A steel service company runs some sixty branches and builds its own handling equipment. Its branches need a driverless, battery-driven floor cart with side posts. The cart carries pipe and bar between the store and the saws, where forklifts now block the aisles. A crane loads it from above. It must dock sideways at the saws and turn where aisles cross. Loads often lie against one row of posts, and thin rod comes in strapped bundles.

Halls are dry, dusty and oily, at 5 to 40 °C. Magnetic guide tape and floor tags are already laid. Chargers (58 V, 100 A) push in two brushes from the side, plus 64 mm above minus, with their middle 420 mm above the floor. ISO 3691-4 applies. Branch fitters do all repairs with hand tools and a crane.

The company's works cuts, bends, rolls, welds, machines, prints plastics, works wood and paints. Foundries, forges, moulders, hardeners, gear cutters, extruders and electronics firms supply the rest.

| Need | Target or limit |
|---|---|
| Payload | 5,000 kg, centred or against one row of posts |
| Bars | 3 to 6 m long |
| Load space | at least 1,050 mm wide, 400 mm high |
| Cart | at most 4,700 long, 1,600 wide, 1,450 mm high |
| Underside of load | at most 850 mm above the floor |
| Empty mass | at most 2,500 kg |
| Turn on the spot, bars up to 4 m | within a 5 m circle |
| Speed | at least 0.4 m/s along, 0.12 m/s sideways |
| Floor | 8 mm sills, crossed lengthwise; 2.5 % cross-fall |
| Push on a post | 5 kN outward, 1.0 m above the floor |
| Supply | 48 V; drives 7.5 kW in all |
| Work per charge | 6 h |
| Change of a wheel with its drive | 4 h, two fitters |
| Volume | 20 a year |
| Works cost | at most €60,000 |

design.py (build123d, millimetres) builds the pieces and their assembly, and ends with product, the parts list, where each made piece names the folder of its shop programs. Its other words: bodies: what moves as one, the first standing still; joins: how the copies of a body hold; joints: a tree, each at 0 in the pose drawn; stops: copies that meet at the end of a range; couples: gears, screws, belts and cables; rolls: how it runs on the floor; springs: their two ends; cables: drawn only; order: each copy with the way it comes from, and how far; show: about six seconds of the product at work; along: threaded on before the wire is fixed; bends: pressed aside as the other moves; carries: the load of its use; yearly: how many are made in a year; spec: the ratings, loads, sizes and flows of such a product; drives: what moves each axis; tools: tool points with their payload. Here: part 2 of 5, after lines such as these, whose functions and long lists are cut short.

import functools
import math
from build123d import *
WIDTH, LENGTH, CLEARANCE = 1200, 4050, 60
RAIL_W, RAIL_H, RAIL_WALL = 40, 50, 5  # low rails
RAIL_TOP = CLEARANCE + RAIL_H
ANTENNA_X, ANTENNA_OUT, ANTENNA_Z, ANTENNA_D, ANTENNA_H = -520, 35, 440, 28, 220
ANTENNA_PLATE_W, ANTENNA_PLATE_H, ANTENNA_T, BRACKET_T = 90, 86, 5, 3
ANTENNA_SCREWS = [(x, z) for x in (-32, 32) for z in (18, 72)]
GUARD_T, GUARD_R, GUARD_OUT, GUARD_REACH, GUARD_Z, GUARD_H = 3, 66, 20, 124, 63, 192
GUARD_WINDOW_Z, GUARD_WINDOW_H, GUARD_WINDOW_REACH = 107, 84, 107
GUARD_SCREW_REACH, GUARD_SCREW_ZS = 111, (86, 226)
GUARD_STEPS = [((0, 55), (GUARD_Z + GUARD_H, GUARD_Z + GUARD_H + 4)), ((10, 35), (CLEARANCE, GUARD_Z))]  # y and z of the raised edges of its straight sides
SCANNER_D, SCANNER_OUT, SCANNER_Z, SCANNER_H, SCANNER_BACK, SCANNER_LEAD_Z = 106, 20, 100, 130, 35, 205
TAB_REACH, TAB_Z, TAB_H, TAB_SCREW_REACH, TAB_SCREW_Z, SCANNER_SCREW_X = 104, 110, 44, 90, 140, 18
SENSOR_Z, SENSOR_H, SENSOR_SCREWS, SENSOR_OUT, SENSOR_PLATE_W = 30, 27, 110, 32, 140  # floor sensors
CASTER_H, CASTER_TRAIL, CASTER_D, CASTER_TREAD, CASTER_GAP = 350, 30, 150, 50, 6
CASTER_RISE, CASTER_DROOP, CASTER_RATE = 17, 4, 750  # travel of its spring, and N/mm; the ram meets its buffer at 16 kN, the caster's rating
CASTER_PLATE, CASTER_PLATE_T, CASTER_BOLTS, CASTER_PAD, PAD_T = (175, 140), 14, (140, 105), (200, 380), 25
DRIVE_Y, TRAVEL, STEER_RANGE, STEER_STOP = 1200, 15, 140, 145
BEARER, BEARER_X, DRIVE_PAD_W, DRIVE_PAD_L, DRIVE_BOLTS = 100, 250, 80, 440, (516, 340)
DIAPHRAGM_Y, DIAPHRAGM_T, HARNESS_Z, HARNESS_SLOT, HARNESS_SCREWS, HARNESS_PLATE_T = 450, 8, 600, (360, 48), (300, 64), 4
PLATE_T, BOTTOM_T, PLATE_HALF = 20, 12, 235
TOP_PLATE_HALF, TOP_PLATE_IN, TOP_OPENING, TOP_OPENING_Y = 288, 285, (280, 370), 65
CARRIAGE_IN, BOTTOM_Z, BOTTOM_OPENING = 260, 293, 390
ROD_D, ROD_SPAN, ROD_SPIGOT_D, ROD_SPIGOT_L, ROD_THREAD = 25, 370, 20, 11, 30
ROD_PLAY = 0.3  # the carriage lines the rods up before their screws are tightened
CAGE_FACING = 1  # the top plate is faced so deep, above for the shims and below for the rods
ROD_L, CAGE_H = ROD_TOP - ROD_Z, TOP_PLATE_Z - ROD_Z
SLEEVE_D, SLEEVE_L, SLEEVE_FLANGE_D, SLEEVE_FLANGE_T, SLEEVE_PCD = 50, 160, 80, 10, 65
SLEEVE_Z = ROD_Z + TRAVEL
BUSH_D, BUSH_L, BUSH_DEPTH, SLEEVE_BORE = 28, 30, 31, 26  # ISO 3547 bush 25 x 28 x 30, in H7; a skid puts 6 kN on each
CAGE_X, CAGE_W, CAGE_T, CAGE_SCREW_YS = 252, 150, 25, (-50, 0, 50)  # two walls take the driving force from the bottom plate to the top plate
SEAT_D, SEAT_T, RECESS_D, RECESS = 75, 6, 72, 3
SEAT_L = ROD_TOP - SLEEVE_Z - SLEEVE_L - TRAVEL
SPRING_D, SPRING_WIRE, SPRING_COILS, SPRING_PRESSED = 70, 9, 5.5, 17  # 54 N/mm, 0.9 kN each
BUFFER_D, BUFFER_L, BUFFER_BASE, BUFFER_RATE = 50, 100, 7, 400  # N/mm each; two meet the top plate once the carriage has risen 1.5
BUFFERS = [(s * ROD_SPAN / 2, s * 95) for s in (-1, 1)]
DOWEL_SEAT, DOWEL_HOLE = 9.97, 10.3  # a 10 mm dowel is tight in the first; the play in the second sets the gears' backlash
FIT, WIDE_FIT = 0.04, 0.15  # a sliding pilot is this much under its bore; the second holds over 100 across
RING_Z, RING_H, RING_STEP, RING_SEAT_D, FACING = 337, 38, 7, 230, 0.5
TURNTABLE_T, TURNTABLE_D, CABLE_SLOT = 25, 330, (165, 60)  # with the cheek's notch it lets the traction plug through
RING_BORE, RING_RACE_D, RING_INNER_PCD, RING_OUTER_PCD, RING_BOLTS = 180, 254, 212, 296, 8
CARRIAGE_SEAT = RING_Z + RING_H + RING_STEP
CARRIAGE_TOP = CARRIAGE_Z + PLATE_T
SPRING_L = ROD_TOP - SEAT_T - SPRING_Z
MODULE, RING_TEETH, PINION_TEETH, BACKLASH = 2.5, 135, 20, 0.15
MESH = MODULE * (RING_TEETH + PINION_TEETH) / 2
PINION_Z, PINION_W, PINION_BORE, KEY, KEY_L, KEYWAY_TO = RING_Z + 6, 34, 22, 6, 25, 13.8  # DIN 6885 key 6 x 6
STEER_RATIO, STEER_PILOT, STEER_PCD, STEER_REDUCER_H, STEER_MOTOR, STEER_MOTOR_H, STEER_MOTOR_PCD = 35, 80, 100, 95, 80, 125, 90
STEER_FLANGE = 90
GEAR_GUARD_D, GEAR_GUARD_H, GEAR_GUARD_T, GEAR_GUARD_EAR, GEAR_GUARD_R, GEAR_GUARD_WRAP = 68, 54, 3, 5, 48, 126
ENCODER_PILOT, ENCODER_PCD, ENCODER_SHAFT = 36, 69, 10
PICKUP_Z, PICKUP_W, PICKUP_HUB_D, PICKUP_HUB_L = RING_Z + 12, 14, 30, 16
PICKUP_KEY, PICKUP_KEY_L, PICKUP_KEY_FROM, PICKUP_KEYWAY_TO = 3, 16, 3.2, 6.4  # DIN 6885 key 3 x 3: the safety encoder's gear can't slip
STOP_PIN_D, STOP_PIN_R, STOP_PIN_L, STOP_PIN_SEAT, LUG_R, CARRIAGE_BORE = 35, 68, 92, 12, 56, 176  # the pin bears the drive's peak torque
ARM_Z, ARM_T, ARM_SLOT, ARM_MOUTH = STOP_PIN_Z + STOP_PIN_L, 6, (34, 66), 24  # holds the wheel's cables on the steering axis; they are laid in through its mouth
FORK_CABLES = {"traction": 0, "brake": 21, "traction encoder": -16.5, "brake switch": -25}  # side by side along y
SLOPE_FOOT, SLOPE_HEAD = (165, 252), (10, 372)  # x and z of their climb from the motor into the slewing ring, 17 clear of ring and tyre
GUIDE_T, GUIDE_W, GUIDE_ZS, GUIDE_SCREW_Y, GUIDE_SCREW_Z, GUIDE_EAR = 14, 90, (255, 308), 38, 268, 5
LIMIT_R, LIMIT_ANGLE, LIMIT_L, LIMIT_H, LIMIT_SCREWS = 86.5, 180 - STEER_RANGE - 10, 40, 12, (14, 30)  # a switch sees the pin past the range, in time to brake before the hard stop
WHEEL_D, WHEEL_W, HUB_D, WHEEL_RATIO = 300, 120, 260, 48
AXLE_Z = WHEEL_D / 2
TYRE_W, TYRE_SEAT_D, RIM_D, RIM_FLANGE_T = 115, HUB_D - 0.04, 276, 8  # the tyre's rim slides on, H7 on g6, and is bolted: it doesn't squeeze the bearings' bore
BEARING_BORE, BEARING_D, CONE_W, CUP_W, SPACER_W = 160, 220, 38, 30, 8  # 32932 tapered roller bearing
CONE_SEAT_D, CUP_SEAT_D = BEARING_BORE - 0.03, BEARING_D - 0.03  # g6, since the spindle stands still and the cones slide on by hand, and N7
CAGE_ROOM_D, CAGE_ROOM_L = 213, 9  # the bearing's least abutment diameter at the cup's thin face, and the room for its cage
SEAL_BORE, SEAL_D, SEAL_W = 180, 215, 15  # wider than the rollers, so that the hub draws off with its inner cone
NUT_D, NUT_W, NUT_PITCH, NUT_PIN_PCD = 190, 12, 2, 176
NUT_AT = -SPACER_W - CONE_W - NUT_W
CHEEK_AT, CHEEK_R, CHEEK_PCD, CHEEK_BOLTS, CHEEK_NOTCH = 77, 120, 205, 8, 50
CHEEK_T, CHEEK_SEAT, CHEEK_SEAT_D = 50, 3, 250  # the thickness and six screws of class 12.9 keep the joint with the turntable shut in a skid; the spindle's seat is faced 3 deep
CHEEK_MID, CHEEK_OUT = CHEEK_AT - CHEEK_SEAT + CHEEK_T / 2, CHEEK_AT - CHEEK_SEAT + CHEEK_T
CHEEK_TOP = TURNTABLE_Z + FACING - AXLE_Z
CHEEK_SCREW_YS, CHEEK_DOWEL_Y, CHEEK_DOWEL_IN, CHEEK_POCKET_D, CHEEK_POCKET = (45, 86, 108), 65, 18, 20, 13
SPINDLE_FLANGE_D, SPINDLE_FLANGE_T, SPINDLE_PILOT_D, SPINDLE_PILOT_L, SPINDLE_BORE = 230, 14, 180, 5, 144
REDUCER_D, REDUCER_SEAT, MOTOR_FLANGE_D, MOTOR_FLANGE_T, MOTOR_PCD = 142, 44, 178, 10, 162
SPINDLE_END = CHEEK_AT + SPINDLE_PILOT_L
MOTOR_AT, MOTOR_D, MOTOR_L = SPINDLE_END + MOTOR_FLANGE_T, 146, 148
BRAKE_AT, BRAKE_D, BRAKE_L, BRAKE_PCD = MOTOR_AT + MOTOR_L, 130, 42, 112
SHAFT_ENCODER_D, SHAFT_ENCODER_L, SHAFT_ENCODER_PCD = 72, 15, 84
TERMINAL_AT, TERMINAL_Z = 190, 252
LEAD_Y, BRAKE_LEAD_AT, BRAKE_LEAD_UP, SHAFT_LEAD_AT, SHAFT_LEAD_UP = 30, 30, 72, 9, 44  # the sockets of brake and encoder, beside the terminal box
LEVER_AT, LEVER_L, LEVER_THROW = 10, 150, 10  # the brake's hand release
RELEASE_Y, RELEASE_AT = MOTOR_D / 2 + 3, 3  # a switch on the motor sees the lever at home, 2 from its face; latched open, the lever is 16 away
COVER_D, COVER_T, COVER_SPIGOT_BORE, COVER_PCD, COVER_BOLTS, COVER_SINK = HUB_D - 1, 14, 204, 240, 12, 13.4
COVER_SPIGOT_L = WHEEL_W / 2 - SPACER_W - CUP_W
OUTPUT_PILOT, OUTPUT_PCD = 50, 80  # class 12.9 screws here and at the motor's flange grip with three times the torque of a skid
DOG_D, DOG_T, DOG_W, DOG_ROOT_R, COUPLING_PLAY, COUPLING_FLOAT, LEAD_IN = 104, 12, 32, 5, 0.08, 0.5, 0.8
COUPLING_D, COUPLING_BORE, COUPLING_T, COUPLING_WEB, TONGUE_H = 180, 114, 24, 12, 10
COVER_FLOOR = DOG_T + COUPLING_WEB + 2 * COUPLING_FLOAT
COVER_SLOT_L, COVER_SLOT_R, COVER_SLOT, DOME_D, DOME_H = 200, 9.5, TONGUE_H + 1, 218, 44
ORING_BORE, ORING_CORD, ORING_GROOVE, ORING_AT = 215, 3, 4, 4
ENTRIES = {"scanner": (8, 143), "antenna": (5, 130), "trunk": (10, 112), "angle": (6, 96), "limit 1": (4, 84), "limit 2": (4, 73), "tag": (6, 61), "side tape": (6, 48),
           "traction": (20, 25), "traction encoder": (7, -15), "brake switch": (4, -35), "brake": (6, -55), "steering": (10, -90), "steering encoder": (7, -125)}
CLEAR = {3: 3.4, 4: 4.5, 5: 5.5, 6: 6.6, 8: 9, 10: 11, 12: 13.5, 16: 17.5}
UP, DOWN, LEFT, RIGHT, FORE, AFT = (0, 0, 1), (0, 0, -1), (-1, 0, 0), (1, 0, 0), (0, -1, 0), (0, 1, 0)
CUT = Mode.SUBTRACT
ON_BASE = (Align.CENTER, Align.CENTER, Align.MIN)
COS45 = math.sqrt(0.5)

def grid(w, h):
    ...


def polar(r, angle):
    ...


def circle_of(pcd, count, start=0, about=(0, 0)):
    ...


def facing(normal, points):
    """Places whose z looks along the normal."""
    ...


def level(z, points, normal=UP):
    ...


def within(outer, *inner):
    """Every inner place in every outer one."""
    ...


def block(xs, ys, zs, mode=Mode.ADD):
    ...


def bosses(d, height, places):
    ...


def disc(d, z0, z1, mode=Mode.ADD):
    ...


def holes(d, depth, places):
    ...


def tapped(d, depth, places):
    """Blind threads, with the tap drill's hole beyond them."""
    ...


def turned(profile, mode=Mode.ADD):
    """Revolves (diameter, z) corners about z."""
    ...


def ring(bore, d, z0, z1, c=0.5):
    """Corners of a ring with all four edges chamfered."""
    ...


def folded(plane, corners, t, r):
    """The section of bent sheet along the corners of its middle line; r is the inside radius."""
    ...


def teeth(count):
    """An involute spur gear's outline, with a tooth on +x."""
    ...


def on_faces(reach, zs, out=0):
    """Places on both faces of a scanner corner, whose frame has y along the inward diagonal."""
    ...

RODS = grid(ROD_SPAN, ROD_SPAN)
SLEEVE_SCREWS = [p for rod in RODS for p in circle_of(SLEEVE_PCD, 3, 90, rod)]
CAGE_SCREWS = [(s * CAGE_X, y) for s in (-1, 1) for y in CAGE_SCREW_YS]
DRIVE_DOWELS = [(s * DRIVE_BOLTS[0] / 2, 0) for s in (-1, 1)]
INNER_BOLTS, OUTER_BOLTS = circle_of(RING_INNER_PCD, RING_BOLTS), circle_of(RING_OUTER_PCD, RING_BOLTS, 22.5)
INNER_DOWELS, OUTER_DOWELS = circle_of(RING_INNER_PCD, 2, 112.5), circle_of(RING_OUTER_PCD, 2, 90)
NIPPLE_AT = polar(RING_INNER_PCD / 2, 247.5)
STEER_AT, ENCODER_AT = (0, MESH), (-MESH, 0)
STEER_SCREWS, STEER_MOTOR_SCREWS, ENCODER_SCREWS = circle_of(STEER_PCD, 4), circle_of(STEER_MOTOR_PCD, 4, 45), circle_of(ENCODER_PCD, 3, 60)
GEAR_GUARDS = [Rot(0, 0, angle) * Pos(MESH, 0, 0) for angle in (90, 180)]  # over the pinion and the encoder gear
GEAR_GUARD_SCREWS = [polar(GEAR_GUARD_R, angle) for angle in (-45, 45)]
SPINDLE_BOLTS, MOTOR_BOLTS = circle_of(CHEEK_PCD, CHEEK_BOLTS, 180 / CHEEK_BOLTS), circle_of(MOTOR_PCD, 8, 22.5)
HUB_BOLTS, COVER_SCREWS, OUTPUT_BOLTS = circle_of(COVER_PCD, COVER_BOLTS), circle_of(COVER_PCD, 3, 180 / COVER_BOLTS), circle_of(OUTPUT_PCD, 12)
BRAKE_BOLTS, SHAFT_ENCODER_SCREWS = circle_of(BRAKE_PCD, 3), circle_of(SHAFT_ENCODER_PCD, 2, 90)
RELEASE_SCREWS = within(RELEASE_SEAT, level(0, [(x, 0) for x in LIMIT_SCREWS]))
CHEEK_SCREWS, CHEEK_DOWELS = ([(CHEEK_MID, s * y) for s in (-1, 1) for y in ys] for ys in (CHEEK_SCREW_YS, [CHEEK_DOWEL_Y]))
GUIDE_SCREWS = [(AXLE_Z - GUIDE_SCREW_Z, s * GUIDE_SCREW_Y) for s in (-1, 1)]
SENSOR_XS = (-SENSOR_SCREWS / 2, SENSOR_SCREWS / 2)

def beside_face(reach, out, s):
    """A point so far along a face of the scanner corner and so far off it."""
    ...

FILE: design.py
def guard_shell():
    half = GUARD_T / 2
    r = GUARD_R - half
    with BuildPart() as guard:
        with BuildSketch(Plane.XY.offset(GUARD_Z)):
            with BuildLine():
                for s in (-1, 1):
                    FilletPolyline(beside_face(GUARD_REACH, half, s), (s * r, r - half / COS45), (s * r, -GUARD_OUT), radius=GUARD_T + half)
                ThreePointArc((-r, -GUARD_OUT), (0, -GUARD_OUT - r), (r, -GUARD_OUT))
            trace(line_width=GUARD_T)
        extrude(amount=GUARD_H, dir=UP)
        fillet([e for e in guard.edges().filter_by(GeomType.LINE) if abs(e.length - GUARD_T) < 0.01 and e.center().Y > r + 10], 6)
        with BuildSketch(Plane.XY.offset(GUARD_WINDOW_Z)):  # the scanner's window
            Polygon((0, -100), (100, -100), beside_face(GUARD_WINDOW_REACH, 30, 1), beside_face(GUARD_WINDOW_REACH, -10, 1),
                    beside_face(GUARD_WINDOW_REACH, -10, -1), beside_face(GUARD_WINDOW_REACH, 30, -1), (-100, -100), align=None)
        extrude(amount=GUARD_WINDOW_H, dir=UP, mode=CUT)
        fillet([e for e in guard.edges().filter_by(GeomType.LINE) if abs(e.length - GUARD_T) < 0.01 and abs(e.center().Z - GUARD_WINDOW_Z - GUARD_WINDOW_H) < 0.01], 6)
        for s in (-1, 1):
            for ys, zs in GUARD_STEPS:
                block((s * (GUARD_R - GUARD_T), s * GUARD_R), ys, zs)
        holes(CLEAR[5], GUARD_T, on_faces(GUARD_SCREW_REACH, GUARD_SCREW_ZS, GUARD_T))
    return guard.part


def make_scanner_guard():  # the skirt is welded on, so that each band can be rolled
    with BuildPart() as guard:
        add(guard_shell())
        split(bisect_by=Plane.XY.offset(GUARD_WINDOW_Z), keep=Keep.TOP)
    return guard.part


def make_guard_skirt():
    with BuildPart() as skirt:
        add(guard_shell())
        split(bisect_by=Plane.XY.offset(GUARD_WINDOW_Z), keep=Keep.BOTTOM)
    return skirt.part


def make_guard_lid():  # closes the guard above and below
    r, gap = GUARD_R - GUARD_T, 1.5
    with BuildPart() as lid:
        with BuildSketch():
            with BuildLine():
                Polyline((r, -GUARD_OUT), (r, r - 7), (r - 7 + gap, r - 7), (0, -gap), (7 - r - gap, r - 7), (-r, r - 7), (-r, -GUARD_OUT))
                ThreePointArc((-r, -GUARD_OUT), (0, -GUARD_OUT - r), (r, -GUARD_OUT))
            make_face()
        extrude(amount=GUARD_T, dir=UP)
    return lid.part


def make_scanner_bracket():
    half = BRACKET_T / 2
    back = SCANNER_BACK + half
    with BuildPart() as bracket:
        corners = [beside_face(TAB_REACH, half, -1), (-back - half / COS45, back), (back + half / COS45, back), beside_face(TAB_REACH, half, 1)]
        extrude(folded(Plane.XY.offset(TAB_Z), corners, BRACKET_T, BRACKET_T), TAB_H, dir=UP)
        holes(CLEAR[5], BRACKET_T, on_faces(TAB_SCREW_REACH, [TAB_SCREW_Z], BRACKET_T) + SCANNER_SCREWS)
    return bracket.part


SCANNER_SCREWS = facing(AFT, [(s * SCANNER_SCREW_X, SCANNER_BACK + BRACKET_T, TAB_Z + TAB_H / 2) for s in (-1, 1)])


def make_antenna_bracket():
    half, tip = ANTENNA_T / 2, ANTENNA_OUT + 20
    with BuildPart() as bracket:
        extrude(folded(Plane.YZ, [(-half, ANTENNA_PLATE_H), (-half, -half), (-tip, -half)], ANTENNA_T, 2 * ANTENNA_T), ANTENNA_PLATE_W / 2, both=True)
        fillet(bracket.edges().filter_by(Axis.Y).group_by(Axis.Z)[-1], 6)
        for s in (-1, 1):  # the shelf narrows toward the antenna
            with BuildSketch():
                Polygon((s * ANTENNA_PLATE_W / 2, -20), (s * 16, -tip), (s * ANTENNA_PLATE_W / 2, -tip), align=None)
            extrude(amount=ANTENNA_T, dir=DOWN, mode=CUT)
        holes(16.5, ANTENNA_T, level(0, [(0, -ANTENNA_OUT)]))
        holes(CLEAR[6], ANTENNA_T, facing(FORE, [(x, -ANTENNA_T, z) for x, z in ANTENNA_SCREWS]))
    return bracket.part


def make_sensor_bracket():  # aluminium, so that it leaves the guide tape's field alone
    half, z = BRACKET_T / 2, SENSOR_Z + SENSOR_H + BRACKET_T / 2
    with BuildPart() as bracket:
        extrude(folded(Plane.YZ, [(-half, RAIL_TOP - 8), (-half, z), (-SENSOR_OUT - 16, z)], BRACKET_T, 4), SENSOR_PLATE_W / 2, both=True)
        holes(CLEAR[5], BRACKET_T, facing(FORE, [(x, -BRACKET_T, CLEARANCE + RAIL_H / 2) for x in SENSOR_XS]))
        holes(CLEAR[4], BRACKET_T, level(z + half, [(x, -SENSOR_OUT) for x in SENSOR_XS]))
    return bracket.part


# ======== Suspension

PAD_LAND_X, ROD_SEAT_D = (DRIVE_BOLTS[0] - DRIVE_PAD_W) / 2 - 4, SEAT_D + 2
TOP_CLAMPS = [(s * x, y) for s in (-1, 1) for x, y in ((170, 255), (100, -200))]  # hold the plate down while it is milled


def top_blank():
    with BuildPart() as plate:
        with BuildSketch():
            with Locations((0, (TOP_PLATE_IN - PLATE_HALF) / 2)):
                RectangleRounded(2 * TOP_PLATE_HALF, TOP_PLATE_IN + PLATE_HALF, 20)
            with Locations((0, TOP_OPENING_Y)):
                RectangleRounded(*TOP_OPENING, 30, mode=CUT)
        extrude(amount=PLATE_T)
    return plate.part


def make_top_plate():
    with BuildPart() as plate:
        add(top_blank())
        for s in (-1, 1):
            block((s * PAD_LAND_X, s * TOP_PLATE_HALF), (-PLATE_HALF, TOP_PLATE_IN), (PLATE_T - CAGE_FACING, PLATE_T), CUT)
        holes(ROD_SEAT_D, CAGE_FACING, level(0, RODS, DOWN))
        holes(CLEAR[6], PLATE_T, level(PLATE_T, TOP_CLAMPS))
        holes(ROD_SPIGOT_D, PLATE_T, level(PLATE_T, RODS))
        holes(CLEAR[16], PLATE_T, level(PLATE_T, grid(*DRIVE_BOLTS)))
        holes(DOWEL_HOLE, PLATE_T, level(PLATE_T, DRIVE_DOWELS))
    return plate.part


def make_bottom_plate():
    with BuildPart() as plate:
        with BuildSketch():
            RectangleRounded(2 * PLATE_HALF, 2 * PLATE_HALF, 40)
            RectangleRounded(2 * (CAGE_X + 2 * BOTTOM_T), CAGE_W, 10)
            Circle(BOTTOM_OPENING / 2, mode=CUT)
        extrude(amount=BOTTOM_T)
        holes(ROD_SPIGOT_D, BOTTOM_T, level(BOTTOM_T, RODS))
        holes(CLEAR[12], BOTTOM_T, level(BOTTOM_T, CAGE_SCREWS))
    return plate.part


def make_cage_wall():
    with BuildPart() as wall:
        Box(CAGE_T, CAGE_W, CAGE_H, align=ON_BASE)
        tapped(12, 22, level(0, [(0, y) for y in CAGE_SCREW_YS], DOWN))
    return wall.part


LIMIT_PLACES = [Rot(0, 0, s * LIMIT_ANGLE) * Pos(LIMIT_R, 0, 0) for s in (1, -1)]
CARRIAGE_CLAMPS = grid(220, 380)  # hold the plate down while it is milled
CARRIAGE_BORES = {SLEEVE_D: RODS, STEER_PILOT: [STEER_AT], ENCODER_PILOT: [ENCODER_AT]}  # H8
CARRIAGE_SEATS = {(CARRIAGE_BORE - 8, RING_RACE_D + 4): [(0, 0)], (SLEEVE_D - 8, SLEEVE_FLANGE_D + 2): RODS}  # faced rings on the underside


def carriage_blank():
    lug = 180 - STEER_STOP - math.degrees(math.asin(STOP_PIN_D / 2 / STOP_PIN_R))
    with BuildPart() as plate:
        with BuildSketch():
            with Locations((0, (CARRIAGE_IN - PLATE_HALF) / 2)):
                RectangleRounded(2 * PLATE_HALF, CARRIAGE_IN + PLATE_HALF, 40)
            with BuildLine():  # the cables' opening, with the lug that stops the steering
                ThreePointArc(polar(CARRIAGE_BORE / 2, lug), (-CARRIAGE_BORE / 2, 0), polar(CARRIAGE_BORE / 2, -lug))
                Polyline(polar(CARRIAGE_BORE / 2, -lug), polar(LUG_R, -lug), polar(LUG_R, lug), polar(CARRIAGE_BORE / 2, lug))
            make_face(mode=CUT)
        extrude(amount=PLATE_T)
        for d, points in CARRIAGE_BORES.items():
            holes(d, PLATE_T, level(PLATE_T, points))
    return plate.part


def make_carriage_plate():
    with BuildPart() as plate:
        add(carriage_blank())
        for (inner, outer), points in CARRIAGE_SEATS.items():
            with BuildSketch():
                with Locations(*points):
                    Circle(outer / 2)
                    Circle(inner / 2, mode=CUT)
            extrude(amount=FACING, mode=CUT)
        holes(RECESS_D, RECESS, level(PLATE_T, RODS))
        holes(10, PLATE_T, level(PLATE_T, BUFFERS))
        holes(CLEAR[12], PLATE_T, level(PLATE_T, [*INNER_BOLTS, NIPPLE_AT]))
        holes(CLEAR[6], PLATE_T, level(PLATE_T, CARRIAGE_CLAMPS))
        holes(DOWEL_HOLE, PLATE_T, level(PLATE_T, INNER_DOWELS))
        holes(6, PLATE_T, level(PLATE_T, SLEEVE_SCREWS) + within([Pos(*STEER_AT)], level(PLATE_T, STEER_SCREWS)))
        tapped(4, 10, within([Pos(*ENCODER_AT)], level(PLATE_T, ENCODER_SCREWS)))
        tapped(4, 10, within(GEAR_GUARDS, level(0, GEAR_GUARD_SCREWS, DOWN)))
        tapped(4, 10, within(LIMIT_PLACES, level(PLATE_T, [(x, 0) for x in LIMIT_SCREWS])))
    return plate.part


ROD_END = [(ROD_SPIGOT_D - ROD_PLAY - 2, ROD_SPIGOT_L), (ROD_SPIGOT_D - ROD_PLAY, ROD_SPIGOT_L - 1), (ROD_SPIGOT_D - ROD_PLAY, 0), (ROD_D - 1, 0), (ROD_D, -0.5)]


def make_guide_rod():
    with BuildPart() as rod:
        turned([(0, ROD_L + ROD_SPIGOT_L), *[(d, ROD_L + z) for d, z in ROD_END], *[(d, -z) for d, z in ROD_END[::-1]], (0, -ROD_SPIGOT_L)])
        tapped(12, ROD_THREAD, level(ROD_L + ROD_SPIGOT_L, [(0, 0)]) + level(-ROD_SPIGOT_L, [(0, 0)], DOWN))
    return rod.part


SLEEVE_SHOULDER = CARRIAGE_SEAT - SLEEVE_Z
BUSH_SEAT = [(BUSH_D + 2, 0), (BUSH_D, 1), (BUSH_D, BUSH_DEPTH), (SLEEVE_BORE, BUSH_DEPTH)]


def make_sleeve():
    d, under = SLEEVE_D - FIT, SLEEVE_SHOULDER - SLEEVE_FLANGE_T
    with BuildPart() as sleeve:
        turned([(d - 2, 0), (d, 1), (d, under), (SLEEVE_FLANGE_D, under), (SLEEVE_FLANGE_D, SLEEVE_SHOULDER), (d, SLEEVE_SHOULDER),
                (d, SLEEVE_L - 1), (d - 2, SLEEVE_L), *[(bore, SLEEVE_L - z) for bore, z in BUSH_SEAT], *BUSH_SEAT[::-1]])
        holes(CLEAR[6], SLEEVE_FLANGE_T, level(SLEEVE_SHOULDER, circle_of(SLEEVE_PCD, 3, 90)))
    return sleeve.part


SEAT_BORE = 26


def make_spring_seat():  # hangs from the top plate; its nose is the carriage's upper stop
    with BuildPart() as seat:
        turned([(SEAT_BORE, 0), (SEAT_D, 0), (SEAT_D, SEAT_T), (SLEEVE_D, SEAT_T), (SLEEVE_D, SEAT_L - 1), (SLEEVE_D - 2, SEAT_L), (SEAT_BORE + 2, SEAT_L), (SEAT_BORE, SEAT_L - 1)])
    return seat.part


def make_spring():
    with BuildPart() as spring:
        disc(SPRING_D, 0, SPRING_L)
        disc(SPRING_D - 2 * SPRING_WIRE, 0, SPRING_L, CUT)
    return spring.part


def make_buffer():  # with its steel base and stud
    with BuildPart() as buffer:
        turned([(0, -16), (9, -16), (10, -15.5), (10, 0), (BUFFER_D, 0), (BUFFER_D, BUFFER_BASE + BUFFER_L - 2), (BUFFER_D - 4, BUFFER_BASE + BUFFER_L), (0, BUFFER_BASE + BUFFER_L)])
    return buffer.part


# ======== Steering

STOP_PIN_HOLE, TURNTABLE_CLAMPS = STOP_PIN_D + 0.1, circle_of(150, 2, 90)
CHEEK_LAND = CHEEK_T + 2


def turntable_plate():
    with BuildPart() as plate:
        with BuildSketch():
            Circle(TURNTABLE_D / 2)
            with Locations((CABLE_SLOT[0] / 2 - 30, 0)):
                RectangleRounded(*CABLE_SLOT, 15, mode=CUT)
        extrude(amount=TURNTABLE_T)
    return plate.part


def make_turntable():  # faced below for the cheek and above for the slewing ring; the fork is screwed together, so that nothing pulls it out of true
    with BuildPart() as plate:
        add(turntable_plate())
        holes(CLEAR[12], TURNTABLE_T, level(TURNTABLE_T, OUTER_BOLTS + CHEEK_SCREWS))
        holes(CHEEK_POCKET_D, CHEEK_POCKET, level(TURNTABLE_T, CHEEK_SCREWS))
        holes(DOWEL_SEAT, TURNTABLE_T, level(TURNTABLE_T, OUTER_DOWELS))
        holes(DOWEL_HOLE, TURNTABLE_T, level(TURNTABLE_T, CHEEK_DOWELS))
        holes(STOP_PIN_HOLE, STOP_PIN_SEAT, level(TURNTABLE_T, [(-STOP_PIN_R, 0)]))
        holes(12, TURNTABLE_T, level(TURNTABLE_T, [(-STOP_PIN_R, 0)]))
        holes(CLEAR[6], TURNTABLE_T, level(TURNTABLE_T, TURNTABLE_CLAMPS))
        turned([(RING_SEAT_D, TURNTABLE_T - FACING), (TURNTABLE_D, TURNTABLE_T - FACING), (TURNTABLE_D, TURNTABLE_T), (RING_SEAT_D, TURNTABLE_T)], CUT)
        block((CHEEK_MID - CHEEK_LAND / 2, CHEEK_MID + CHEEK_LAND / 2), (-TURNTABLE_D / 2, TURNTABLE_D / 2), (0, FACING), CUT)
    return plate.part


def cheek_plate(stock=0):
    """The cheek's outline and bore, about the axle, which is its z; -x is up. stock is left for milling."""
    with BuildPart() as plate:
        with BuildSketch(Plane.XY.offset(-CHEEK_SEAT)):
            Circle(CHEEK_R)
            Rectangle(CHEEK_TOP + stock, 2 * CHEEK_R, align=(Align.MAX, Align.CENTER))
            with Locations((-CHEEK_TOP, 0)):
                RectangleRounded(2 * CHEEK_NOTCH, CABLE_SLOT[1], 10, mode=CUT)
            Circle(SPINDLE_PILOT_D / 2 - stock, mode=CUT)  # H8
        extrude(amount=CHEEK_T)
    return plate.part


def make_fork_cheek():
    outer = CHEEK_OUT - CHEEK_AT
    on_top = lambda points: facing(LEFT, [(-CHEEK_TOP, y, x - CHEEK_AT) for x, y in points])
    with BuildPart() as cheek:
        add(cheek_plate())
        disc(CHEEK_SEAT_D, -CHEEK_SEAT, 0, CUT)
        holes(CLEAR[12], CHEEK_T, level(outer, SPINDLE_BOLTS))
        tapped(12, 26, on_top(CHEEK_SCREWS))
        holes(DOWEL_SEAT, CHEEK_DOWEL_IN, on_top(CHEEK_DOWELS))
        with Locations(*within(on_top(CHEEK_DOWELS), [Pos(0, 0, -CHEEK_DOWEL_IN - 1.5)])):  # the drill's point
            Cone(0, DOWEL_SEAT / 2 - 0.1, 3, mode=CUT)
        tapped(5, 12, level(outer, GUIDE_SCREWS))
    return cheek.part


def guide_half(thickness, mode):
    """A block on the cheek's outer face, cut along the plane in which the wheel's cables climb; -x is up."""
    (foot_x, foot_z), (head_x, head_z) = SLOPE_FOOT, SLOPE_HEAD
    parting = lambda out: (AXLE_Z - foot_z - (foot_x - CHEEK_OUT - out) * (head_z - foot_z) / (foot_x - head_x), out)
    with BuildPart() as half:
        with BuildSketch():
            with Locations((AXLE_Z - sum(GUIDE_ZS) / 2, 0)):
                RectangleRounded(GUIDE_ZS[1] - GUIDE_ZS[0], GUIDE_W, 5)
        extrude(amount=thickness)
        with BuildSketch(Plane.XZ):
            Polygon(parting(0), (0, 0), (0, GUIDE_T), parting(GUIDE_T), align=None)
        extrude(amount=GUIDE_W, both=True, mode=mode)
        for name, y in FORK_CABLES.items():
            holes(ENTRIES[name][0] + 0.6, 100, facing((head_z - foot_z, 0, foot_x - head_x), [(AXLE_Z - foot_z, y, foot_x - CHEEK_OUT)]))
        holes(CLEAR[5], thickness, level(thickness, GUIDE_SCREWS))
        block((parting(GUIDE_T)[0], 0), (-CABLE_SLOT[1] / 2, CABLE_SLOT[1] / 2), (GUIDE_T, GUIDE_T + GUIDE_EAR), CUT)
    return half.part


def make_cable_guide():  # the plugged cables are laid in its open grooves, clear of the notch's edges
    return guide_half(GUIDE_T, Mode.INTERSECT)


def make_cable_guide_cap():  # closes the grooves; its two ears lie under the guide's screws
    return guide_half(GUIDE_T + GUIDE_EAR, CUT)


def make_cable_arm():  # on the stop pin; it turns with the fork
    with BuildPart() as arm:
        with BuildSketch():
            SlotCenterPoint((-STOP_PIN_R / 2, 0), (-STOP_PIN_R, 0), STOP_PIN_D)
            with Locations((SLOPE_HEAD[0], 0)):
                RectangleRounded(ARM_SLOT[0] + 20, ARM_SLOT[1] + 20, 16)
                RectangleRounded(*ARM_SLOT, 8, mode=CUT)
                Rectangle(ARM_SLOT[0], ARM_MOUTH, align=(Align.MIN, Align.CENTER), mode=CUT)
        extrude(amount=ARM_T)
        holes(CLEAR[12], ARM_T, level(ARM_T, [(-STOP_PIN_R, 0)]))
    return arm.part


def make_stop_pin():  # stands in its seat under a through bolt
    with BuildPart() as pin:
        turned([(CLEAR[12], 0), (STOP_PIN_D - 2, 0), (STOP_PIN_D, 1), (STOP_PIN_D, STOP_PIN_L), (CLEAR[12], STOP_PIN_L)])
    return pin.part


def make_pinion():
    with BuildPart() as pinion:
        extrude(teeth(PINION_TEETH), PINION_W, dir=UP)
        turned([(0, 0), (PINION_BORE + 1, 0), (PINION_BORE, 0.5), (PINION_BORE, PINION_W - 0.5), (PINION_BORE + 1, PINION_W), (0, PINION_W)], CUT)
        block((0, KEYWAY_TO), (-KEY / 2, KEY / 2), (0, PINION_W), CUT)
    return pinion.part


PICKUP_SCREW_Z = PICKUP_W + PICKUP_HUB_L / 2

def make_encoder_gear():
    with BuildPart() as gear:
        extrude(teeth(PINION_TEETH), PICKUP_W, dir=UP)
        turned([(0, PICKUP_W), (PICKUP_HUB_D, PICKUP_W), (PICKUP_HUB_D, PICKUP_W + PICKUP_HUB_L - 1), (PICKUP_HUB_D - 2, PICKUP_W + PICKUP_HUB_L), (0, PICKUP_W + PICKUP_HUB_L)])
        disc(ENCODER_SHAFT, 0, PICKUP_W + PICKUP_HUB_L, CUT)  # H7
        block((0, PICKUP_KEYWAY_TO), (-PICKUP_KEY / 2, PICKUP_KEY / 2), (0, PICKUP_W + PICKUP_HUB_L), CUT)
        holes(5, PICKUP_HUB_D / 2, facing(LEFT, [(-PICKUP_HUB_D / 2, 0, PICKUP_SCREW_Z)]))
    return gear.part


def make_encoder_key():  # as it lies in the gear
    half = (PICKUP_KEY - FIT / 2) / 2  # h9
    with BuildPart() as key:
        block((PICKUP_KEY_FROM, PICKUP_KEY_FROM + PICKUP_KEY), (-half, half), (3, 3 + PICKUP_KEY_L))
    return key.part


def make_gear_guard():  # hangs under the carriage; -x is toward the slewing ring, whose teeth it clears by 3
    with BuildPart() as guard:
        disc(GEAR_GUARD_D, -GEAR_GUARD_H, 0)
        with BuildSketch():
            for at in GEAR_GUARD_SCREWS:
                SlotCenterPoint((at[0] / 2, at[1] / 2), at, 14)
        extrude(amount=-GEAR_GUARD_EAR)
        disc(GEAR_GUARD_D - 2 * GEAR_GUARD_T, GEAR_GUARD_T - GEAR_GUARD_H, 0, CUT)
        holes(MODULE * (RING_TEETH + 2) + 6, GEAR_GUARD_H, level(0, [(-MESH, 0)]))
        with BuildSketch():  # the wall ends square
            Polygon((0, 0), polar(GEAR_GUARD_D, GEAR_GUARD_WRAP), polar(GEAR_GUARD_D, -GEAR_GUARD_WRAP), align=None)
        extrude(amount=GEAR_GUARD_H - GEAR_GUARD_T, dir=DOWN, mode=CUT)
        holes(CLEAR[4], GEAR_GUARD_EAR, level(0, GEAR_GUARD_SCREWS))
    return guard.part


def make_slewing_gear_ring():
    with BuildPart() as room:
        disc(RING_RACE_D + 0.2, 0, RING_H)
        with Locations((0, 0, (RING_H + RING_STEP) / 2)):
            Torus(RING_RACE_D / 2, 8.1)
        bosses(12, RING_H, level(0, OUTER_BOLTS))
        bosses(DOWEL_HOLE, 15, level(0, OUTER_DOWELS))
    with BuildPart() as outer:
        extrude(teeth(RING_TEETH), RING_H, dir=UP)
        add(room.part, mode=CUT)
    return outer.part


def make_slewing_inner_ring():  # with its row of balls and its grease nipple, which stands up through the carriage
    top = RING_H + RING_STEP
    with BuildPart() as inner:
        turned(ring(RING_BORE, RING_RACE_D, RING_STEP, top, 1))
        with Locations((0, 0, top / 2)):
            Torus(RING_RACE_D / 2, 8)
        bosses(8, PLATE_T + 15, level(top, [NIPPLE_AT]))
        holes(12, RING_H, level(top, INNER_BOLTS))
        holes(DOWEL_SEAT, 15, level(top, INNER_DOWELS))
    return inner.part


def make_steering_reducer():  # stands on z = 0
    with BuildPart() as housing:
        turned([(30.2, -5), (STEER_PILOT - FIT - 1, -5), (STEER_PILOT - FIT, -4.5), (STEER_PILOT - FIT, STEER_REDUCER_H), (30.2, STEER_REDUCER_H)])
        with BuildSketch():
            RectangleRounded(STEER_FLANGE, STEER_FLANGE, 8, rotation=45)
        extrude(amount=10)
        block((-STEER_MOTOR / 2, STEER_MOTOR / 2), (-STEER_MOTOR / 2, STEER_MOTOR / 2), (STEER_REDUCER_H - 18, STEER_REDUCER_H))
        disc(30.2, 0, STEER_REDUCER_H, CUT)
        disc(56.2, 14.9, 60.1, CUT)
        disc(70, STEER_REDUCER_H - 4, STEER_REDUCER_H, CUT)
        holes(CLEAR[6], 10, level(10, STEER_SCREWS))
        holes(5, 18, level(STEER_REDUCER_H, STEER_MOTOR_SCREWS))
    return housing.part


STEER_SHOULDER = PINION_Z + PINION_W - CARRIAGE_TOP
STEER_TIP = STEER_SHOULDER - PINION_W + 1


def make_steering_output():  # planet carrier and keyed shaft
    d = PINION_BORE - FIT / 2
    with BuildPart() as shaft:
        turned([(0, STEER_TIP), (d - 1, STEER_TIP), (d, STEER_TIP + 0.5), (d, STEER_SHOULDER), (30, STEER_SHOULDER), (30, 15), (56, 15), (56, 45), (0, 45)])
        block((PINION_BORE / 2 - 3.5, PINION_BORE), (-KEY / 2, KEY / 2), (STEER_TIP + 4, STEER_TIP + 4 + KEY_L), CUT)
        tapped(8, 20, level(STEER_TIP, [(0, 0)], DOWN))
    return shaft.part


def make_key():
    with BuildPart() as key:
        block((PINION_BORE / 2 - 3.5, PINION_BORE / 2 - 3.5 + KEY), (-KEY / 2, KEY / 2), (0, KEY_L))
    return key.part


def keyed_shaft(d, z0, z1, mode=Mode.ADD):
    """A motor's shaft end with its key, or the bore that takes it."""
    disc(d, z0, z1, mode)
    block((0, d / 2 + 2.5), (-3, 3), (z0, z1), mode)


def make_steering_input():  # sun shaft
    with BuildPart() as shaft:
        turned([(0, 45.2), (56, 45.2), (56, 60), (30, 60), (30, STEER_REDUCER_H - 6), (0, STEER_REDUCER_H - 6)])
        keyed_shaft(19, STEER_REDUCER_H - 33, STEER_REDUCER_H, CUT)
    return shaft.part


STEER_LEADS = {"steering": -14, "steering encoder": 14}


def make_steering_motor():  # stator and housing, on its flange face
    half = STEER_MOTOR / 2
    with BuildPart() as motor:
        block((-half, half), (-half, half), (0, 10))
        with BuildSketch(Plane.XY.offset(10)) as section:
            Rectangle(STEER_MOTOR, STEER_MOTOR)
            chamfer(section.vertices(), 24)
        extrude(amount=STEER_MOTOR_H - 10)
        disc(70 - FIT, -3, 0)
        disc(19.2, -3, 110, CUT)
        disc(44.6, 19.9, 90.1, CUT)
        holes(CLEAR[5], 10, level(10, STEER_MOTOR_SCREWS))
        bosses(16, 14, facing(AFT, [(x, half - 2, HARNESS_Z - CARRIAGE_TOP - STEER_REDUCER_H) for x in STEER_LEADS.values()]))
    return motor.part


def make_steering_rotor():
    with BuildPart() as rotor:
        disc(19, -6, 109)
        disc(44, 20, 90)
        keyed_shaft(19, -32, -6)
    return rotor.part


ANGLE_LEAD_Z = 48


def make_angle_encoder():  # flange on z = 0, with a bearing nose through the carriage
    with BuildPart() as encoder:
        turned([(0, 62), (58, 62), (58, 6), (80, 6), (80, 0), (ENCODER_PILOT - FIT, 0), (ENCODER_PILOT - FIT, 1 - PLATE_T), (ENCODER_PILOT - 2, -PLATE_T), (0, -PLATE_T)])
        disc(ENCODER_SHAFT + 0.1, -PLATE_T, 30, CUT)
        disc(40.2, 29.9, 34.1, CUT)
        holes(CLEAR[4], 6, level(6, ENCODER_SCREWS))
        bosses(14, 14, facing(RIGHT, [(27, 0, ANGLE_LEAD_Z)]))
    return encoder.part


def make_angle_encoder_shaft():  # with its code disc, a keyseat, and a flat for the set screw
    tip, key = PICKUP_Z - CARRIAGE_TOP, make_encoder_key()
    with BuildPart() as shaft:
        disc(ENCODER_SHAFT - FIT / 2, tip, 30)
        disc(40, 30, 34)
        block((-ENCODER_SHAFT, 0.5 - ENCODER_SHAFT / 2), (-5, 5), (tip, tip + PICKUP_SCREW_Z + 5), CUT)
        with Locations((0, 0, tip)):
            add(key, mode=CUT)
    return shaft.part


def make_limit_switch():  # senses toward -x
    with BuildPart() as switch:
        block((0, LIMIT_L), (-10, 10), (0, LIMIT_H))
        holes(CLEAR[4], LIMIT_H, level(LIMIT_H, [(x, 0) for x in LIMIT_SCREWS]))
    return switch.part


# ======== Drive wheel; z is the axle

SPINDLE_SHOULDER = CHEEK_AT - SPINDLE_FLANGE_T
RELIEF_AT, RELIEF_W, RELIEF_D = NUT_AT + NUT_W + 1, 4, BEARING_BORE - 3
SPINDLE_NOSE = [(BEARING_BORE - 3, NUT_AT), (BEARING_BORE, NUT_AT + 1.5), (BEARING_BORE, RELIEF_AT + 1), (CONE_SEAT_D, RELIEF_AT + 2), (CONE_SEAT_D, CONE_W), (SEAL_BORE - 2, CONE_W), (SEAL_BORE, CONE_W + 3),
                (SEAL_BORE, SPINDLE_SHOULDER), (SPINDLE_FLANGE_D, SPINDLE_SHOULDER)]
SPINDLE_BACK = [(SPINDLE_PILOT_D - 2, SPINDLE_END), (SPINDLE_PILOT_D - WIDE_FIT, SPINDLE_END - 1), (SPINDLE_PILOT_D - WIDE_FIT, CHEEK_AT), (SPINDLE_FLANGE_D, CHEEK_AT)]
SPINDLE_SEAT = [(REDUCER_D + 2, SPINDLE_END), (REDUCER_D, SPINDLE_END - 1), (REDUCER_D, SPINDLE_END - REDUCER_SEAT)]


def make_spindle():
    with BuildPart() as spindle:
        turned([(SPINDLE_BORE, NUT_AT), *SPINDLE_NOSE, *SPINDLE_BACK[::-1], *SPINDLE_SEAT, (SPINDLE_BORE, SPINDLE_END - REDUCER_SEAT - 1)])
        turned([(RELIEF_D, RELIEF_AT), (BEARING_BORE + 2, RELIEF_AT), (BEARING_BORE + 2, RELIEF_AT + RELIEF_W), (RELIEF_D, RELIEF_AT + RELIEF_W)], CUT)
        holes(12, SPINDLE_FLANGE_T, level(CHEEK_AT, SPINDLE_BOLTS))
        tapped(8, 16, level(SPINDLE_END, MOTOR_BOLTS))
    return spindle.part


NUT_LOCKS = circle_of(NUT_PIN_PCD, 2, 45)


def make_ring_nut():  # M160 x 2, with holes for a pin spanner; it is drawn up solid on cones and spacer, and two set screws jam it
    with BuildPart() as nut:
        turned([(BEARING_BORE, 0), (NUT_D - 2, 0), (NUT_D, 1), (NUT_D, NUT_W - 1), (NUT_D - 2, NUT_W), (BEARING_BORE, NUT_W)])
        holes(7, NUT_W, level(NUT_W, circle_of(NUT_PIN_PCD, 4)))
        holes(5, NUT_W, level(NUT_W, NUT_LOCKS))
    return nut.part


SPACER_BORE, SPACER_D = 204, BEARING_D - 0.2


def make_cup_spacer():  # faced to suit its two cups, so that the cover just clamps them
    with BuildPart() as spacer:
        turned([(SPACER_BORE, 0), (SPACER_D, 0), (SPACER_D, SPACER_W - 0.5), (SPACER_D - 1, SPACER_W), (SPACER_BORE, SPACER_W)])
    return spacer.part


CONE_SPACER_BORE, CONE_SPACER_D = BEARING_BORE + 0.2, 175


def make_cone_spacer():  # faced to suit its pair of bearings: its width sets their play, however tight the nut
    with BuildPart() as spacer:
        turned([(CONE_SPACER_BORE, 0), (CONE_SPACER_D, 0), (CONE_SPACER_D, SPACER_W), (CONE_SPACER_BORE + 1, SPACER_W), (CONE_SPACER_BORE, SPACER_W - 0.5)])
    return spacer.part


HUB_MOUTH = [(BEARING_D + 2, -WHEEL_W / 2), (CUP_SEAT_D, 3 - WHEEL_W / 2), (CUP_SEAT_D, CUP_W)]
HUB_RIM = [(HUB_D - 2, -WHEEL_W / 2), (TYRE_SEAT_D, 2 - WHEEL_W / 2)]
SEAL_AT = WHEEL_W / 2 - SEAL_W - 1
HUB_SEAL_SEAT = [(SEAL_D + 2, WHEEL_W / 2), (SEAL_D, WHEEL_W / 2 - 1), (SEAL_D, SEAL_AT), (CAGE_ROOM_D, SEAL_AT), (CAGE_ROOM_D, CUP_W)]


def make_hub():
    half = WHEEL_W / 2
    with BuildPart() as hub:
        turned([*HUB_MOUTH[::-1], *HUB_RIM, (TYRE_SEAT_D, half - 1), (TYRE_SEAT_D - 2, half), *HUB_SEAL_SEAT])
        tapped(8, 16, level(-half, HUB_BOLTS, DOWN))
        tapped(6, 14, level(-half, COVER_SCREWS, DOWN))
    return hub.part


COVER_SPIGOT = [(SPACER_D - 2, COVER_SPIGOT_L), (SPACER_D, COVER_SPIGOT_L - 3), (SPACER_D, 0), (COVER_D, 0)]
COVER_HOLLOW = [(CAGE_ROOM_D, COVER_SPIGOT_L), (CAGE_ROOM_D, COVER_SPIGOT_L - CAGE_ROOM_L), (COVER_SPIGOT_BORE, COVER_SPIGOT_L - CAGE_ROOM_L - 2), (COVER_SPIGOT_BORE, -COVER_FLOOR)]
COVER_DOME = [(DOME_D - 4, -DOME_H), (DOME_D, 2 - DOME_H), (DOME_D, -COVER_T), (COVER_D - 2, -COVER_T), (COVER_D, 1 - COVER_T)]


def make_hub_cover():  # its joint face is z = 0; it carries the torque from the coupling to the tyre, and three sunk screws keep it shut while that is changed
    with BuildPart() as cover:
        turned([(0, -DOME_H), *COVER_DOME, *COVER_SPIGOT[::-1], *COVER_HOLLOW, (0, -COVER_FLOOR)])
        turned([(ORING_BORE, ORING_AT), (BEARING_D, ORING_AT), (BEARING_D, ORING_AT + ORING_GROOVE), (ORING_BORE, ORING_AT + ORING_GROOVE)], CUT)
        with BuildSketch(Plane.XY.offset(-COVER_FLOOR)):
            RectangleRounded(DOG_W, COVER_SLOT_L, COVER_SLOT_R)
        extrude(amount=-COVER_SLOT, mode=CUT)
        holes(CLEAR[8], COVER_T, level(0, HUB_BOLTS))
        with Locations(*level(-COVER_T, COVER_SCREWS, DOWN)):
            CounterSinkHole(CLEAR[6] / 2, COVER_SINK / 2, COVER_T, 90)
    return cover.part


DOG_CLAMPS = circle_of((COUPLING_D + COUPLING_BORE) / 2, 2)  # hold it down while it is milled


def dog_plate(stock=0):
    """The dog's outline and holes, behind z = 0. stock is left on the flanks and in the bore for milling."""
    with BuildPart() as plate:
        with BuildSketch() as outline:
            Circle(DOG_D / 2)
            Rectangle(COUPLING_D, DOG_W - COUPLING_PLAY + 2 * stock)
            fillet([v for v in outline.vertices() if abs(v.X) < DOG_D / 2 - 1], DOG_ROOT_R)
            Circle(OUTPUT_PILOT / 2 - stock, mode=CUT)  # H8
        extrude(amount=-DOG_T)
        holes(CLEAR[10], DOG_T, level(0, OUTPUT_BOLTS))
        holes(CLEAR[6], DOG_T, level(0, DOG_CLAMPS))
    return plate.part


def make_drive_dog():  # on the reducer's flange, with its arms along x
    return dog_plate()


def make_coupling_ring():  # its slot runs along x, its tongue along y, behind z = 0
    half, tongue = DOG_W / 2, (DOG_W - COUPLING_PLAY) / 2
    with BuildPart() as coupling:
        turned([(COUPLING_BORE, -TONGUE_H), (COUPLING_D, -TONGUE_H), (COUPLING_D, COUPLING_T), (COUPLING_BORE, COUPLING_T)])
        with BuildSketch(Plane.YZ):
            Polygon((-half, COUPLING_WEB), (half, COUPLING_WEB), (half, COUPLING_T - LEAD_IN), (half + LEAD_IN, COUPLING_T), (-half - LEAD_IN, COUPLING_T), (-half, COUPLING_T - LEAD_IN), align=None)
        extrude(amount=COUPLING_D, both=True, mode=CUT)
        with BuildSketch(Plane.XZ):
            Polygon((tongue, 0), (tongue, LEAD_IN - TONGUE_H), (tongue - LEAD_IN, -TONGUE_H), (COUPLING_D, -TONGUE_H), (COUPLING_D, 0), align=None)
            mirror(about=Plane.YZ)
        extrude(amount=COUPLING_D, both=True, mode=CUT)
    return coupling.part


def make_tyre():  # tread and flanged steel rim as one; the flange lies on the cover, under the hub's bolts
    z0, z1 = -WHEEL_W / 2, TYRE_W - WHEEL_W / 2
    seat, face = z0 - COVER_T, z0 - COVER_T - RIM_FLANGE_T
    with BuildPart() as tyre:
        turned([(HUB_D, seat), (DOME_D + 3, seat), (DOME_D + 3, face), (RIM_D - 4, face), (RIM_D, face + 2), (RIM_D, z0),
                (WHEEL_D - 12, z0), (WHEEL_D, z0 + 6), (WHEEL_D, z1 - 6), (WHEEL_D - 12, z1), (HUB_D + 2, z1), (HUB_D, z1 - 1)])
        holes(CLEAR[8], RIM_FLANGE_T, level(seat, HUB_BOLTS))
    return tyre.part


def make_bearing_cone():  # with its rollers and their cage, which stands out of the cup; the cup's back face is z = 0
    with BuildPart() as cone:
        turned([(BEARING_BORE + 2, 0), (176, 0), (176, 2), (196.9, 2), (209.9, CUP_W - 2), (209, CUP_W + 5), (192, CUP_W + 6), (190, CONE_W), (BEARING_BORE + 2, CONE_W), (BEARING_BORE, CONE_W - 1), (BEARING_BORE, 1)])
    return cone.part


def make_bearing_cup():
    with BuildPart() as cup:
        turned([(196, 0), (BEARING_D - 2, 0), (BEARING_D, 1), (BEARING_D, CUP_W - 0.5), (BEARING_D - 1, CUP_W), (211, CUP_W)])
    return cup.part


def make_lip_seal():  # the sprung lip is drawn as it lies on the spindle
    with BuildPart() as seal:
        turned([(SEAL_D + 0.4, 0), (SEAL_D + 0.4, SEAL_W), (SEAL_BORE + 4, SEAL_W), (SEAL_BORE, 4), (SEAL_BORE + 3, 2), (SEAL_BORE + 8, SEAL_W - 3), (SEAL_D - 6, SEAL_W - 3), (SEAL_D - 6, 0)])
    return seal.part


def make_o_ring():
    with BuildPart() as o_ring:
        Torus((ORING_BORE + ORING_CORD) / 2, ORING_CORD / 2)
    return o_ring.part


def make_wheel_reducer():  # ring-gear housing
    with BuildPart() as housing:
        turned([(100.2, 8 - WHEEL_W / 2), (REDUCER_D - 3, 8 - WHEEL_W / 2), (REDUCER_D - WIDE_FIT, 11 - WHEEL_W / 2), (REDUCER_D - WIDE_FIT, SPINDLE_END), (MOTOR_FLANGE_D, SPINDLE_END),
                (MOTOR_FLANGE_D, MOTOR_AT), (110, MOTOR_AT), (110, MOTOR_AT - 4), (44.2, MOTOR_AT - 4), (44.2, 40.1), (116.2, 40.1), (116.2, -30.1), (100.2, -30.1)])
        holes(CLEAR[8], MOTOR_FLANGE_T, level(MOTOR_AT, MOTOR_BOLTS))
    return housing.part


def make_wheel_output():  # planet carrier with the output flange
    face = -WHEEL_W / 2
    with BuildPart() as carrier:
        turned([(0, face - 8), (OUTPUT_PILOT - 2, face - 8), (OUTPUT_PILOT - FIT, face - 7), (OUTPUT_PILOT - FIT, face), (100, face), (100, -30), (116, -30), (116, 15), (0, 15)])
        tapped(10, 22, level(face, OUTPUT_BOLTS, DOWN))
    return carrier.part


def make_wheel_input():  # sun shaft and first stage
    with BuildPart() as shaft:
        turned([(0, 15.2), (116, 15.2), (116, 40), (44, 40), (44, MOTOR_AT - 6), (0, MOTOR_AT - 6)])
        keyed_shaft(28, MOTOR_AT - 47, MOTOR_AT, CUT)
    return shaft.part


def make_traction_motor():  # stator and ribbed housing, on its flange face; -x is up
    ribs = [(d, z + dz) for z in range(22, 90, 12) for d, dz in ((MOTOR_D, 0), (MOTOR_D - 8, 0), (MOTOR_D - 8, 6), (MOTOR_D, 6))]
    with BuildPart() as motor:
        turned([(28.2, -3), (110 - FIT, -3), (110 - FIT, 0), (MOTOR_FLANGE_D, 0), (MOTOR_FLANGE_D, MOTOR_FLANGE_T), (MOTOR_D, MOTOR_FLANGE_T), *ribs, (MOTOR_D, MOTOR_L),
                (28.2, MOTOR_L), (28.2, 120.1), (85, 120.1), (85, 24.9), (28.2, 24.9)])
        block((AXLE_Z - TERMINAL_Z - 16, 5 - MOTOR_D / 2), (-20, 20), (TERMINAL_AT - MOTOR_AT, MOTOR_L - 6))  # terminal box
        block((-10, 10), (-RELEASE_Y, 5 - MOTOR_D / 2), (MOTOR_L - LIMIT_L, MOTOR_L))  # pad for the brake's switch
        tapped(4, 10, RELEASE_SCREWS)
        holes(CLEAR[8], MOTOR_FLANGE_T, level(MOTOR_FLANGE_T, MOTOR_BOLTS))
        tapped(6, 14, level(MOTOR_L, BRAKE_BOLTS))
    return motor.part


def make_traction_rotor():
    with BuildPart() as rotor:
        turned([(0, -6), (28, -6), (28, 25), (84, 25), (84, 120), (28, 120), (28, MOTOR_L), (12, MOTOR_L), (12, MOTOR_L + BRAKE_L + 10), (0, MOTOR_L + BRAKE_L + 10)])
        keyed_shaft(28, -46, -6)
        keyed_shaft(20, MOTOR_L + 2, MOTOR_L + 16)
    return rotor.part


def make_brake():  # magnet body with springs and armature, on the motor's rear face
    with BuildPart() as brake:
        turned([(40, 0), (BRAKE_D, 0), (BRAKE_D, BRAKE_L - 2), (BRAKE_D - 4, BRAKE_L), (30, BRAKE_L), (30, 16.1), (98, 16.1), (98, 3.9), (40, 3.9)])
        holes(CLEAR[6], BRAKE_L, level(BRAKE_L, BRAKE_BOLTS))
        tapped(3, 10, level(BRAKE_L, SHAFT_ENCODER_SCREWS))
        holes(8.2, 5, [at for s in (-1, 1) for at in facing((s, 0, 0), [(s * BRAKE_D / 2, 0, LEVER_AT)])])
        bosses(12, 25, facing(LEFT, [(25 - BRAKE_LEAD_UP, LEAD_Y, BRAKE_LEAD_AT)]))  # socket
    return brake.part


def make_brake_lever():  # yoke and handle; pulled away from the motor it lifts the armature and latches, so that a dead cart can be pushed or towed by its lifting holes
    inside, outside = BRAKE_D + 8, BRAKE_D + 16
    with BuildPart() as lever:
        disc(outside, LEVER_AT - 7, LEVER_AT + 7)
        disc(inside, LEVER_AT - 7, LEVER_AT + 7, CUT)
        block((-outside, outside), (8, outside), (0, 2 * LEVER_AT), CUT)
        bosses(8, 10, [at for s in (-1, 1) for at in facing((-s, 0, 0), [(s * (inside / 2 + 2), 0, LEVER_AT)])])
        bosses(10, LEVER_L - inside / 2 - 2, facing(FORE, [(0, -inside / 2 - 2, LEVER_AT)]))
        bosses(20, 30, facing(AFT, [(0, -LEVER_L, LEVER_AT)]))
    return lever.part


def make_brake_disc():
    with BuildPart() as brake_disc:
        disc(96, 4, 16)
        keyed_shaft(20, 4, 16, CUT)
    return brake_disc.part


def make_motor_encoder():  # magnetic; it reads a magnet in the shaft's end
    with BuildPart() as encoder:
        disc(SHAFT_ENCODER_D, 0, SHAFT_ENCODER_L)
        with BuildSketch():
            SlotOverall(SHAFT_ENCODER_PCD + 10, 14, rotation=90)
        extrude(amount=3)
        disc(14, 0, 11, CUT)
        bosses(10, 35, facing(LEFT, [(35 - SHAFT_LEAD_UP, -LEAD_Y, SHAFT_LEAD_AT)]))  # socket
        holes(CLEAR[3], 3, level(3, SHAFT_ENCODER_SCREWS))
    return encoder.part


# ======== Casters: about the swivel axis, on the floor

CASTER_RACE_Z, CASTER_RACE_D, CASTER_HEAD_D, CASTER_FORK_Z, CASTER_LEG_T = 186, 104, 128, 162, 10
RAM_D, RAM_Z, RAM_COLLAR_D, RAM_COLLAR_Z, RAM_TOP, RAM_BUFFER_T = 100, 196, 112, 300, 312, 6
CASTER_SPRING_D, CASTER_SPRING_WIRE, CASTER_SPRING_Z = 80, 16, 220  # 3.4 working coils; 120.5 free, 116 as drawn, 99 at the buffer, 86 solid
CASTER_SPRING_L = CASTER_H - CASTER_PLATE_T - CASTER_SPRING_Z
CASTER_INSIDE, CASTER_CORE_D = CASTER_GAP / 2 + CASTER_TREAD + 2, CASTER_D - 26


def make_caster_plate():  # with the housing that guides the ram and stops it both ways
    under, mouth, floor = CASTER_H - CASTER_PLATE_T, RAM_Z + RAM_BUFFER_T + CASTER_RISE, RAM_COLLAR_Z - CASTER_DROOP
    with BuildPart() as plate:
        with BuildSketch(Plane.XY.offset(under)):
            RectangleRounded(*CASTER_PLATE, 12)
        extrude(amount=CASTER_PLATE_T)
        turned([(RAM_D + 0.1, mouth), (CASTER_HEAD_D, mouth), (CASTER_HEAD_D, under), (RAM_COLLAR_D + 0.1, under), (RAM_COLLAR_D + 0.1, floor), (RAM_D + 0.1, floor)])
        holes(CLEAR[12], CASTER_PLATE_T, level(CASTER_H, grid(*CASTER_BOLTS)))
    return plate.part


def make_caster_ram():  # with the swivel's upper race and king pin
    pocket, head = CASTER_SPRING_D + 2, CASTER_FORK_Z - 0.1
    with BuildPart() as ram:
        turned([(0, head - 8), (56, head - 8), (56, head), (40, head), (40, CASTER_RACE_Z + 1), (CASTER_HEAD_D, CASTER_RACE_Z + 1), (CASTER_HEAD_D, RAM_Z), (RAM_D, RAM_Z),
                (RAM_D, RAM_COLLAR_Z), (RAM_COLLAR_D, RAM_COLLAR_Z), (RAM_COLLAR_D, RAM_TOP), (pocket, RAM_TOP), (pocket, CASTER_SPRING_Z), (0, CASTER_SPRING_Z)])
        with Locations((0, 0, CASTER_RACE_Z)):
            Torus(CASTER_RACE_D / 2, 6.05, mode=CUT)
    return ram.part


def make_caster_buffer():  # polyurethane, on the ram's flange
    return washer(RAM_D, CASTER_HEAD_D, RAM_BUFFER_T)


def make_caster_spring():
    return washer(CASTER_SPRING_D - 2 * CASTER_SPRING_WIRE, CASTER_SPRING_D, CASTER_SPRING_L)


def make_caster_fork():  # with the swivel's row of balls and the axle bolt
    axle, outside = (CASTER_TRAIL, CASTER_D / 2), CASTER_INSIDE + CASTER_LEG_T
    with BuildPart() as fork:
        disc(CASTER_HEAD_D, CASTER_FORK_Z, CASTER_RACE_Z - 1)
        block((-outside, outside), (-35, 40), (CASTER_FORK_Z, CASTER_FORK_Z + 16))
        disc(40.2, CASTER_FORK_Z, CASTER_RACE_Z, CUT)
        with Locations((0, 0, CASTER_RACE_Z)):
            Torus(CASTER_RACE_D / 2, 6)
        for s in (-1, 1):
            with BuildSketch(Plane.YZ.offset(s * (outside - CASTER_LEG_T / 2))) as leg:
                Polygon((-35, CASTER_FORK_Z), (axle[0] - 20, axle[1] - 25), (axle[0] + 28, axle[1] - 25), (40, CASTER_FORK_Z), align=None)
                fillet(leg.vertices().group_by(Axis.Y)[0], 18)
            extrude(amount=CASTER_LEG_T / 2, both=True)
        with BuildSketch(Plane.YZ):
            with Locations(axle):
                RegularPolygon(16, 6)
        extrude(amount=outside + 10, both=True)
        block((-CASTER_INSIDE, CASTER_INSIDE), (0, 2 * axle[0]), (0, CASTER_D), CUT)
        bosses(25, 2 * CASTER_INSIDE, facing(RIGHT, [(-CASTER_INSIDE, *axle)]))
        for x in (-CASTER_INSIDE, CASTER_INSIDE - 1.9):
            bosses(33, 1.9, facing(RIGHT, [(x, *axle)]))
        bosses(33, CASTER_GAP - 0.2, facing(RIGHT, [(0.1 - CASTER_GAP / 2, *axle)]))
    return fork.part


def make_caster_wheel():  # iron core
    half = CASTER_TREAD / 2
    side = [(52, half), (68, half), (74, 7), (CASTER_CORE_D - 20, 7), (CASTER_CORE_D - 14, half), (CASTER_CORE_D, half)]
    with BuildPart() as wheel:
        turned([*[(d, -z) for d, z in side], *side[::-1], (52, half - 15), (44, half - 15), (44, 15 - half), (52, 15 - half)])
    return wheel.part
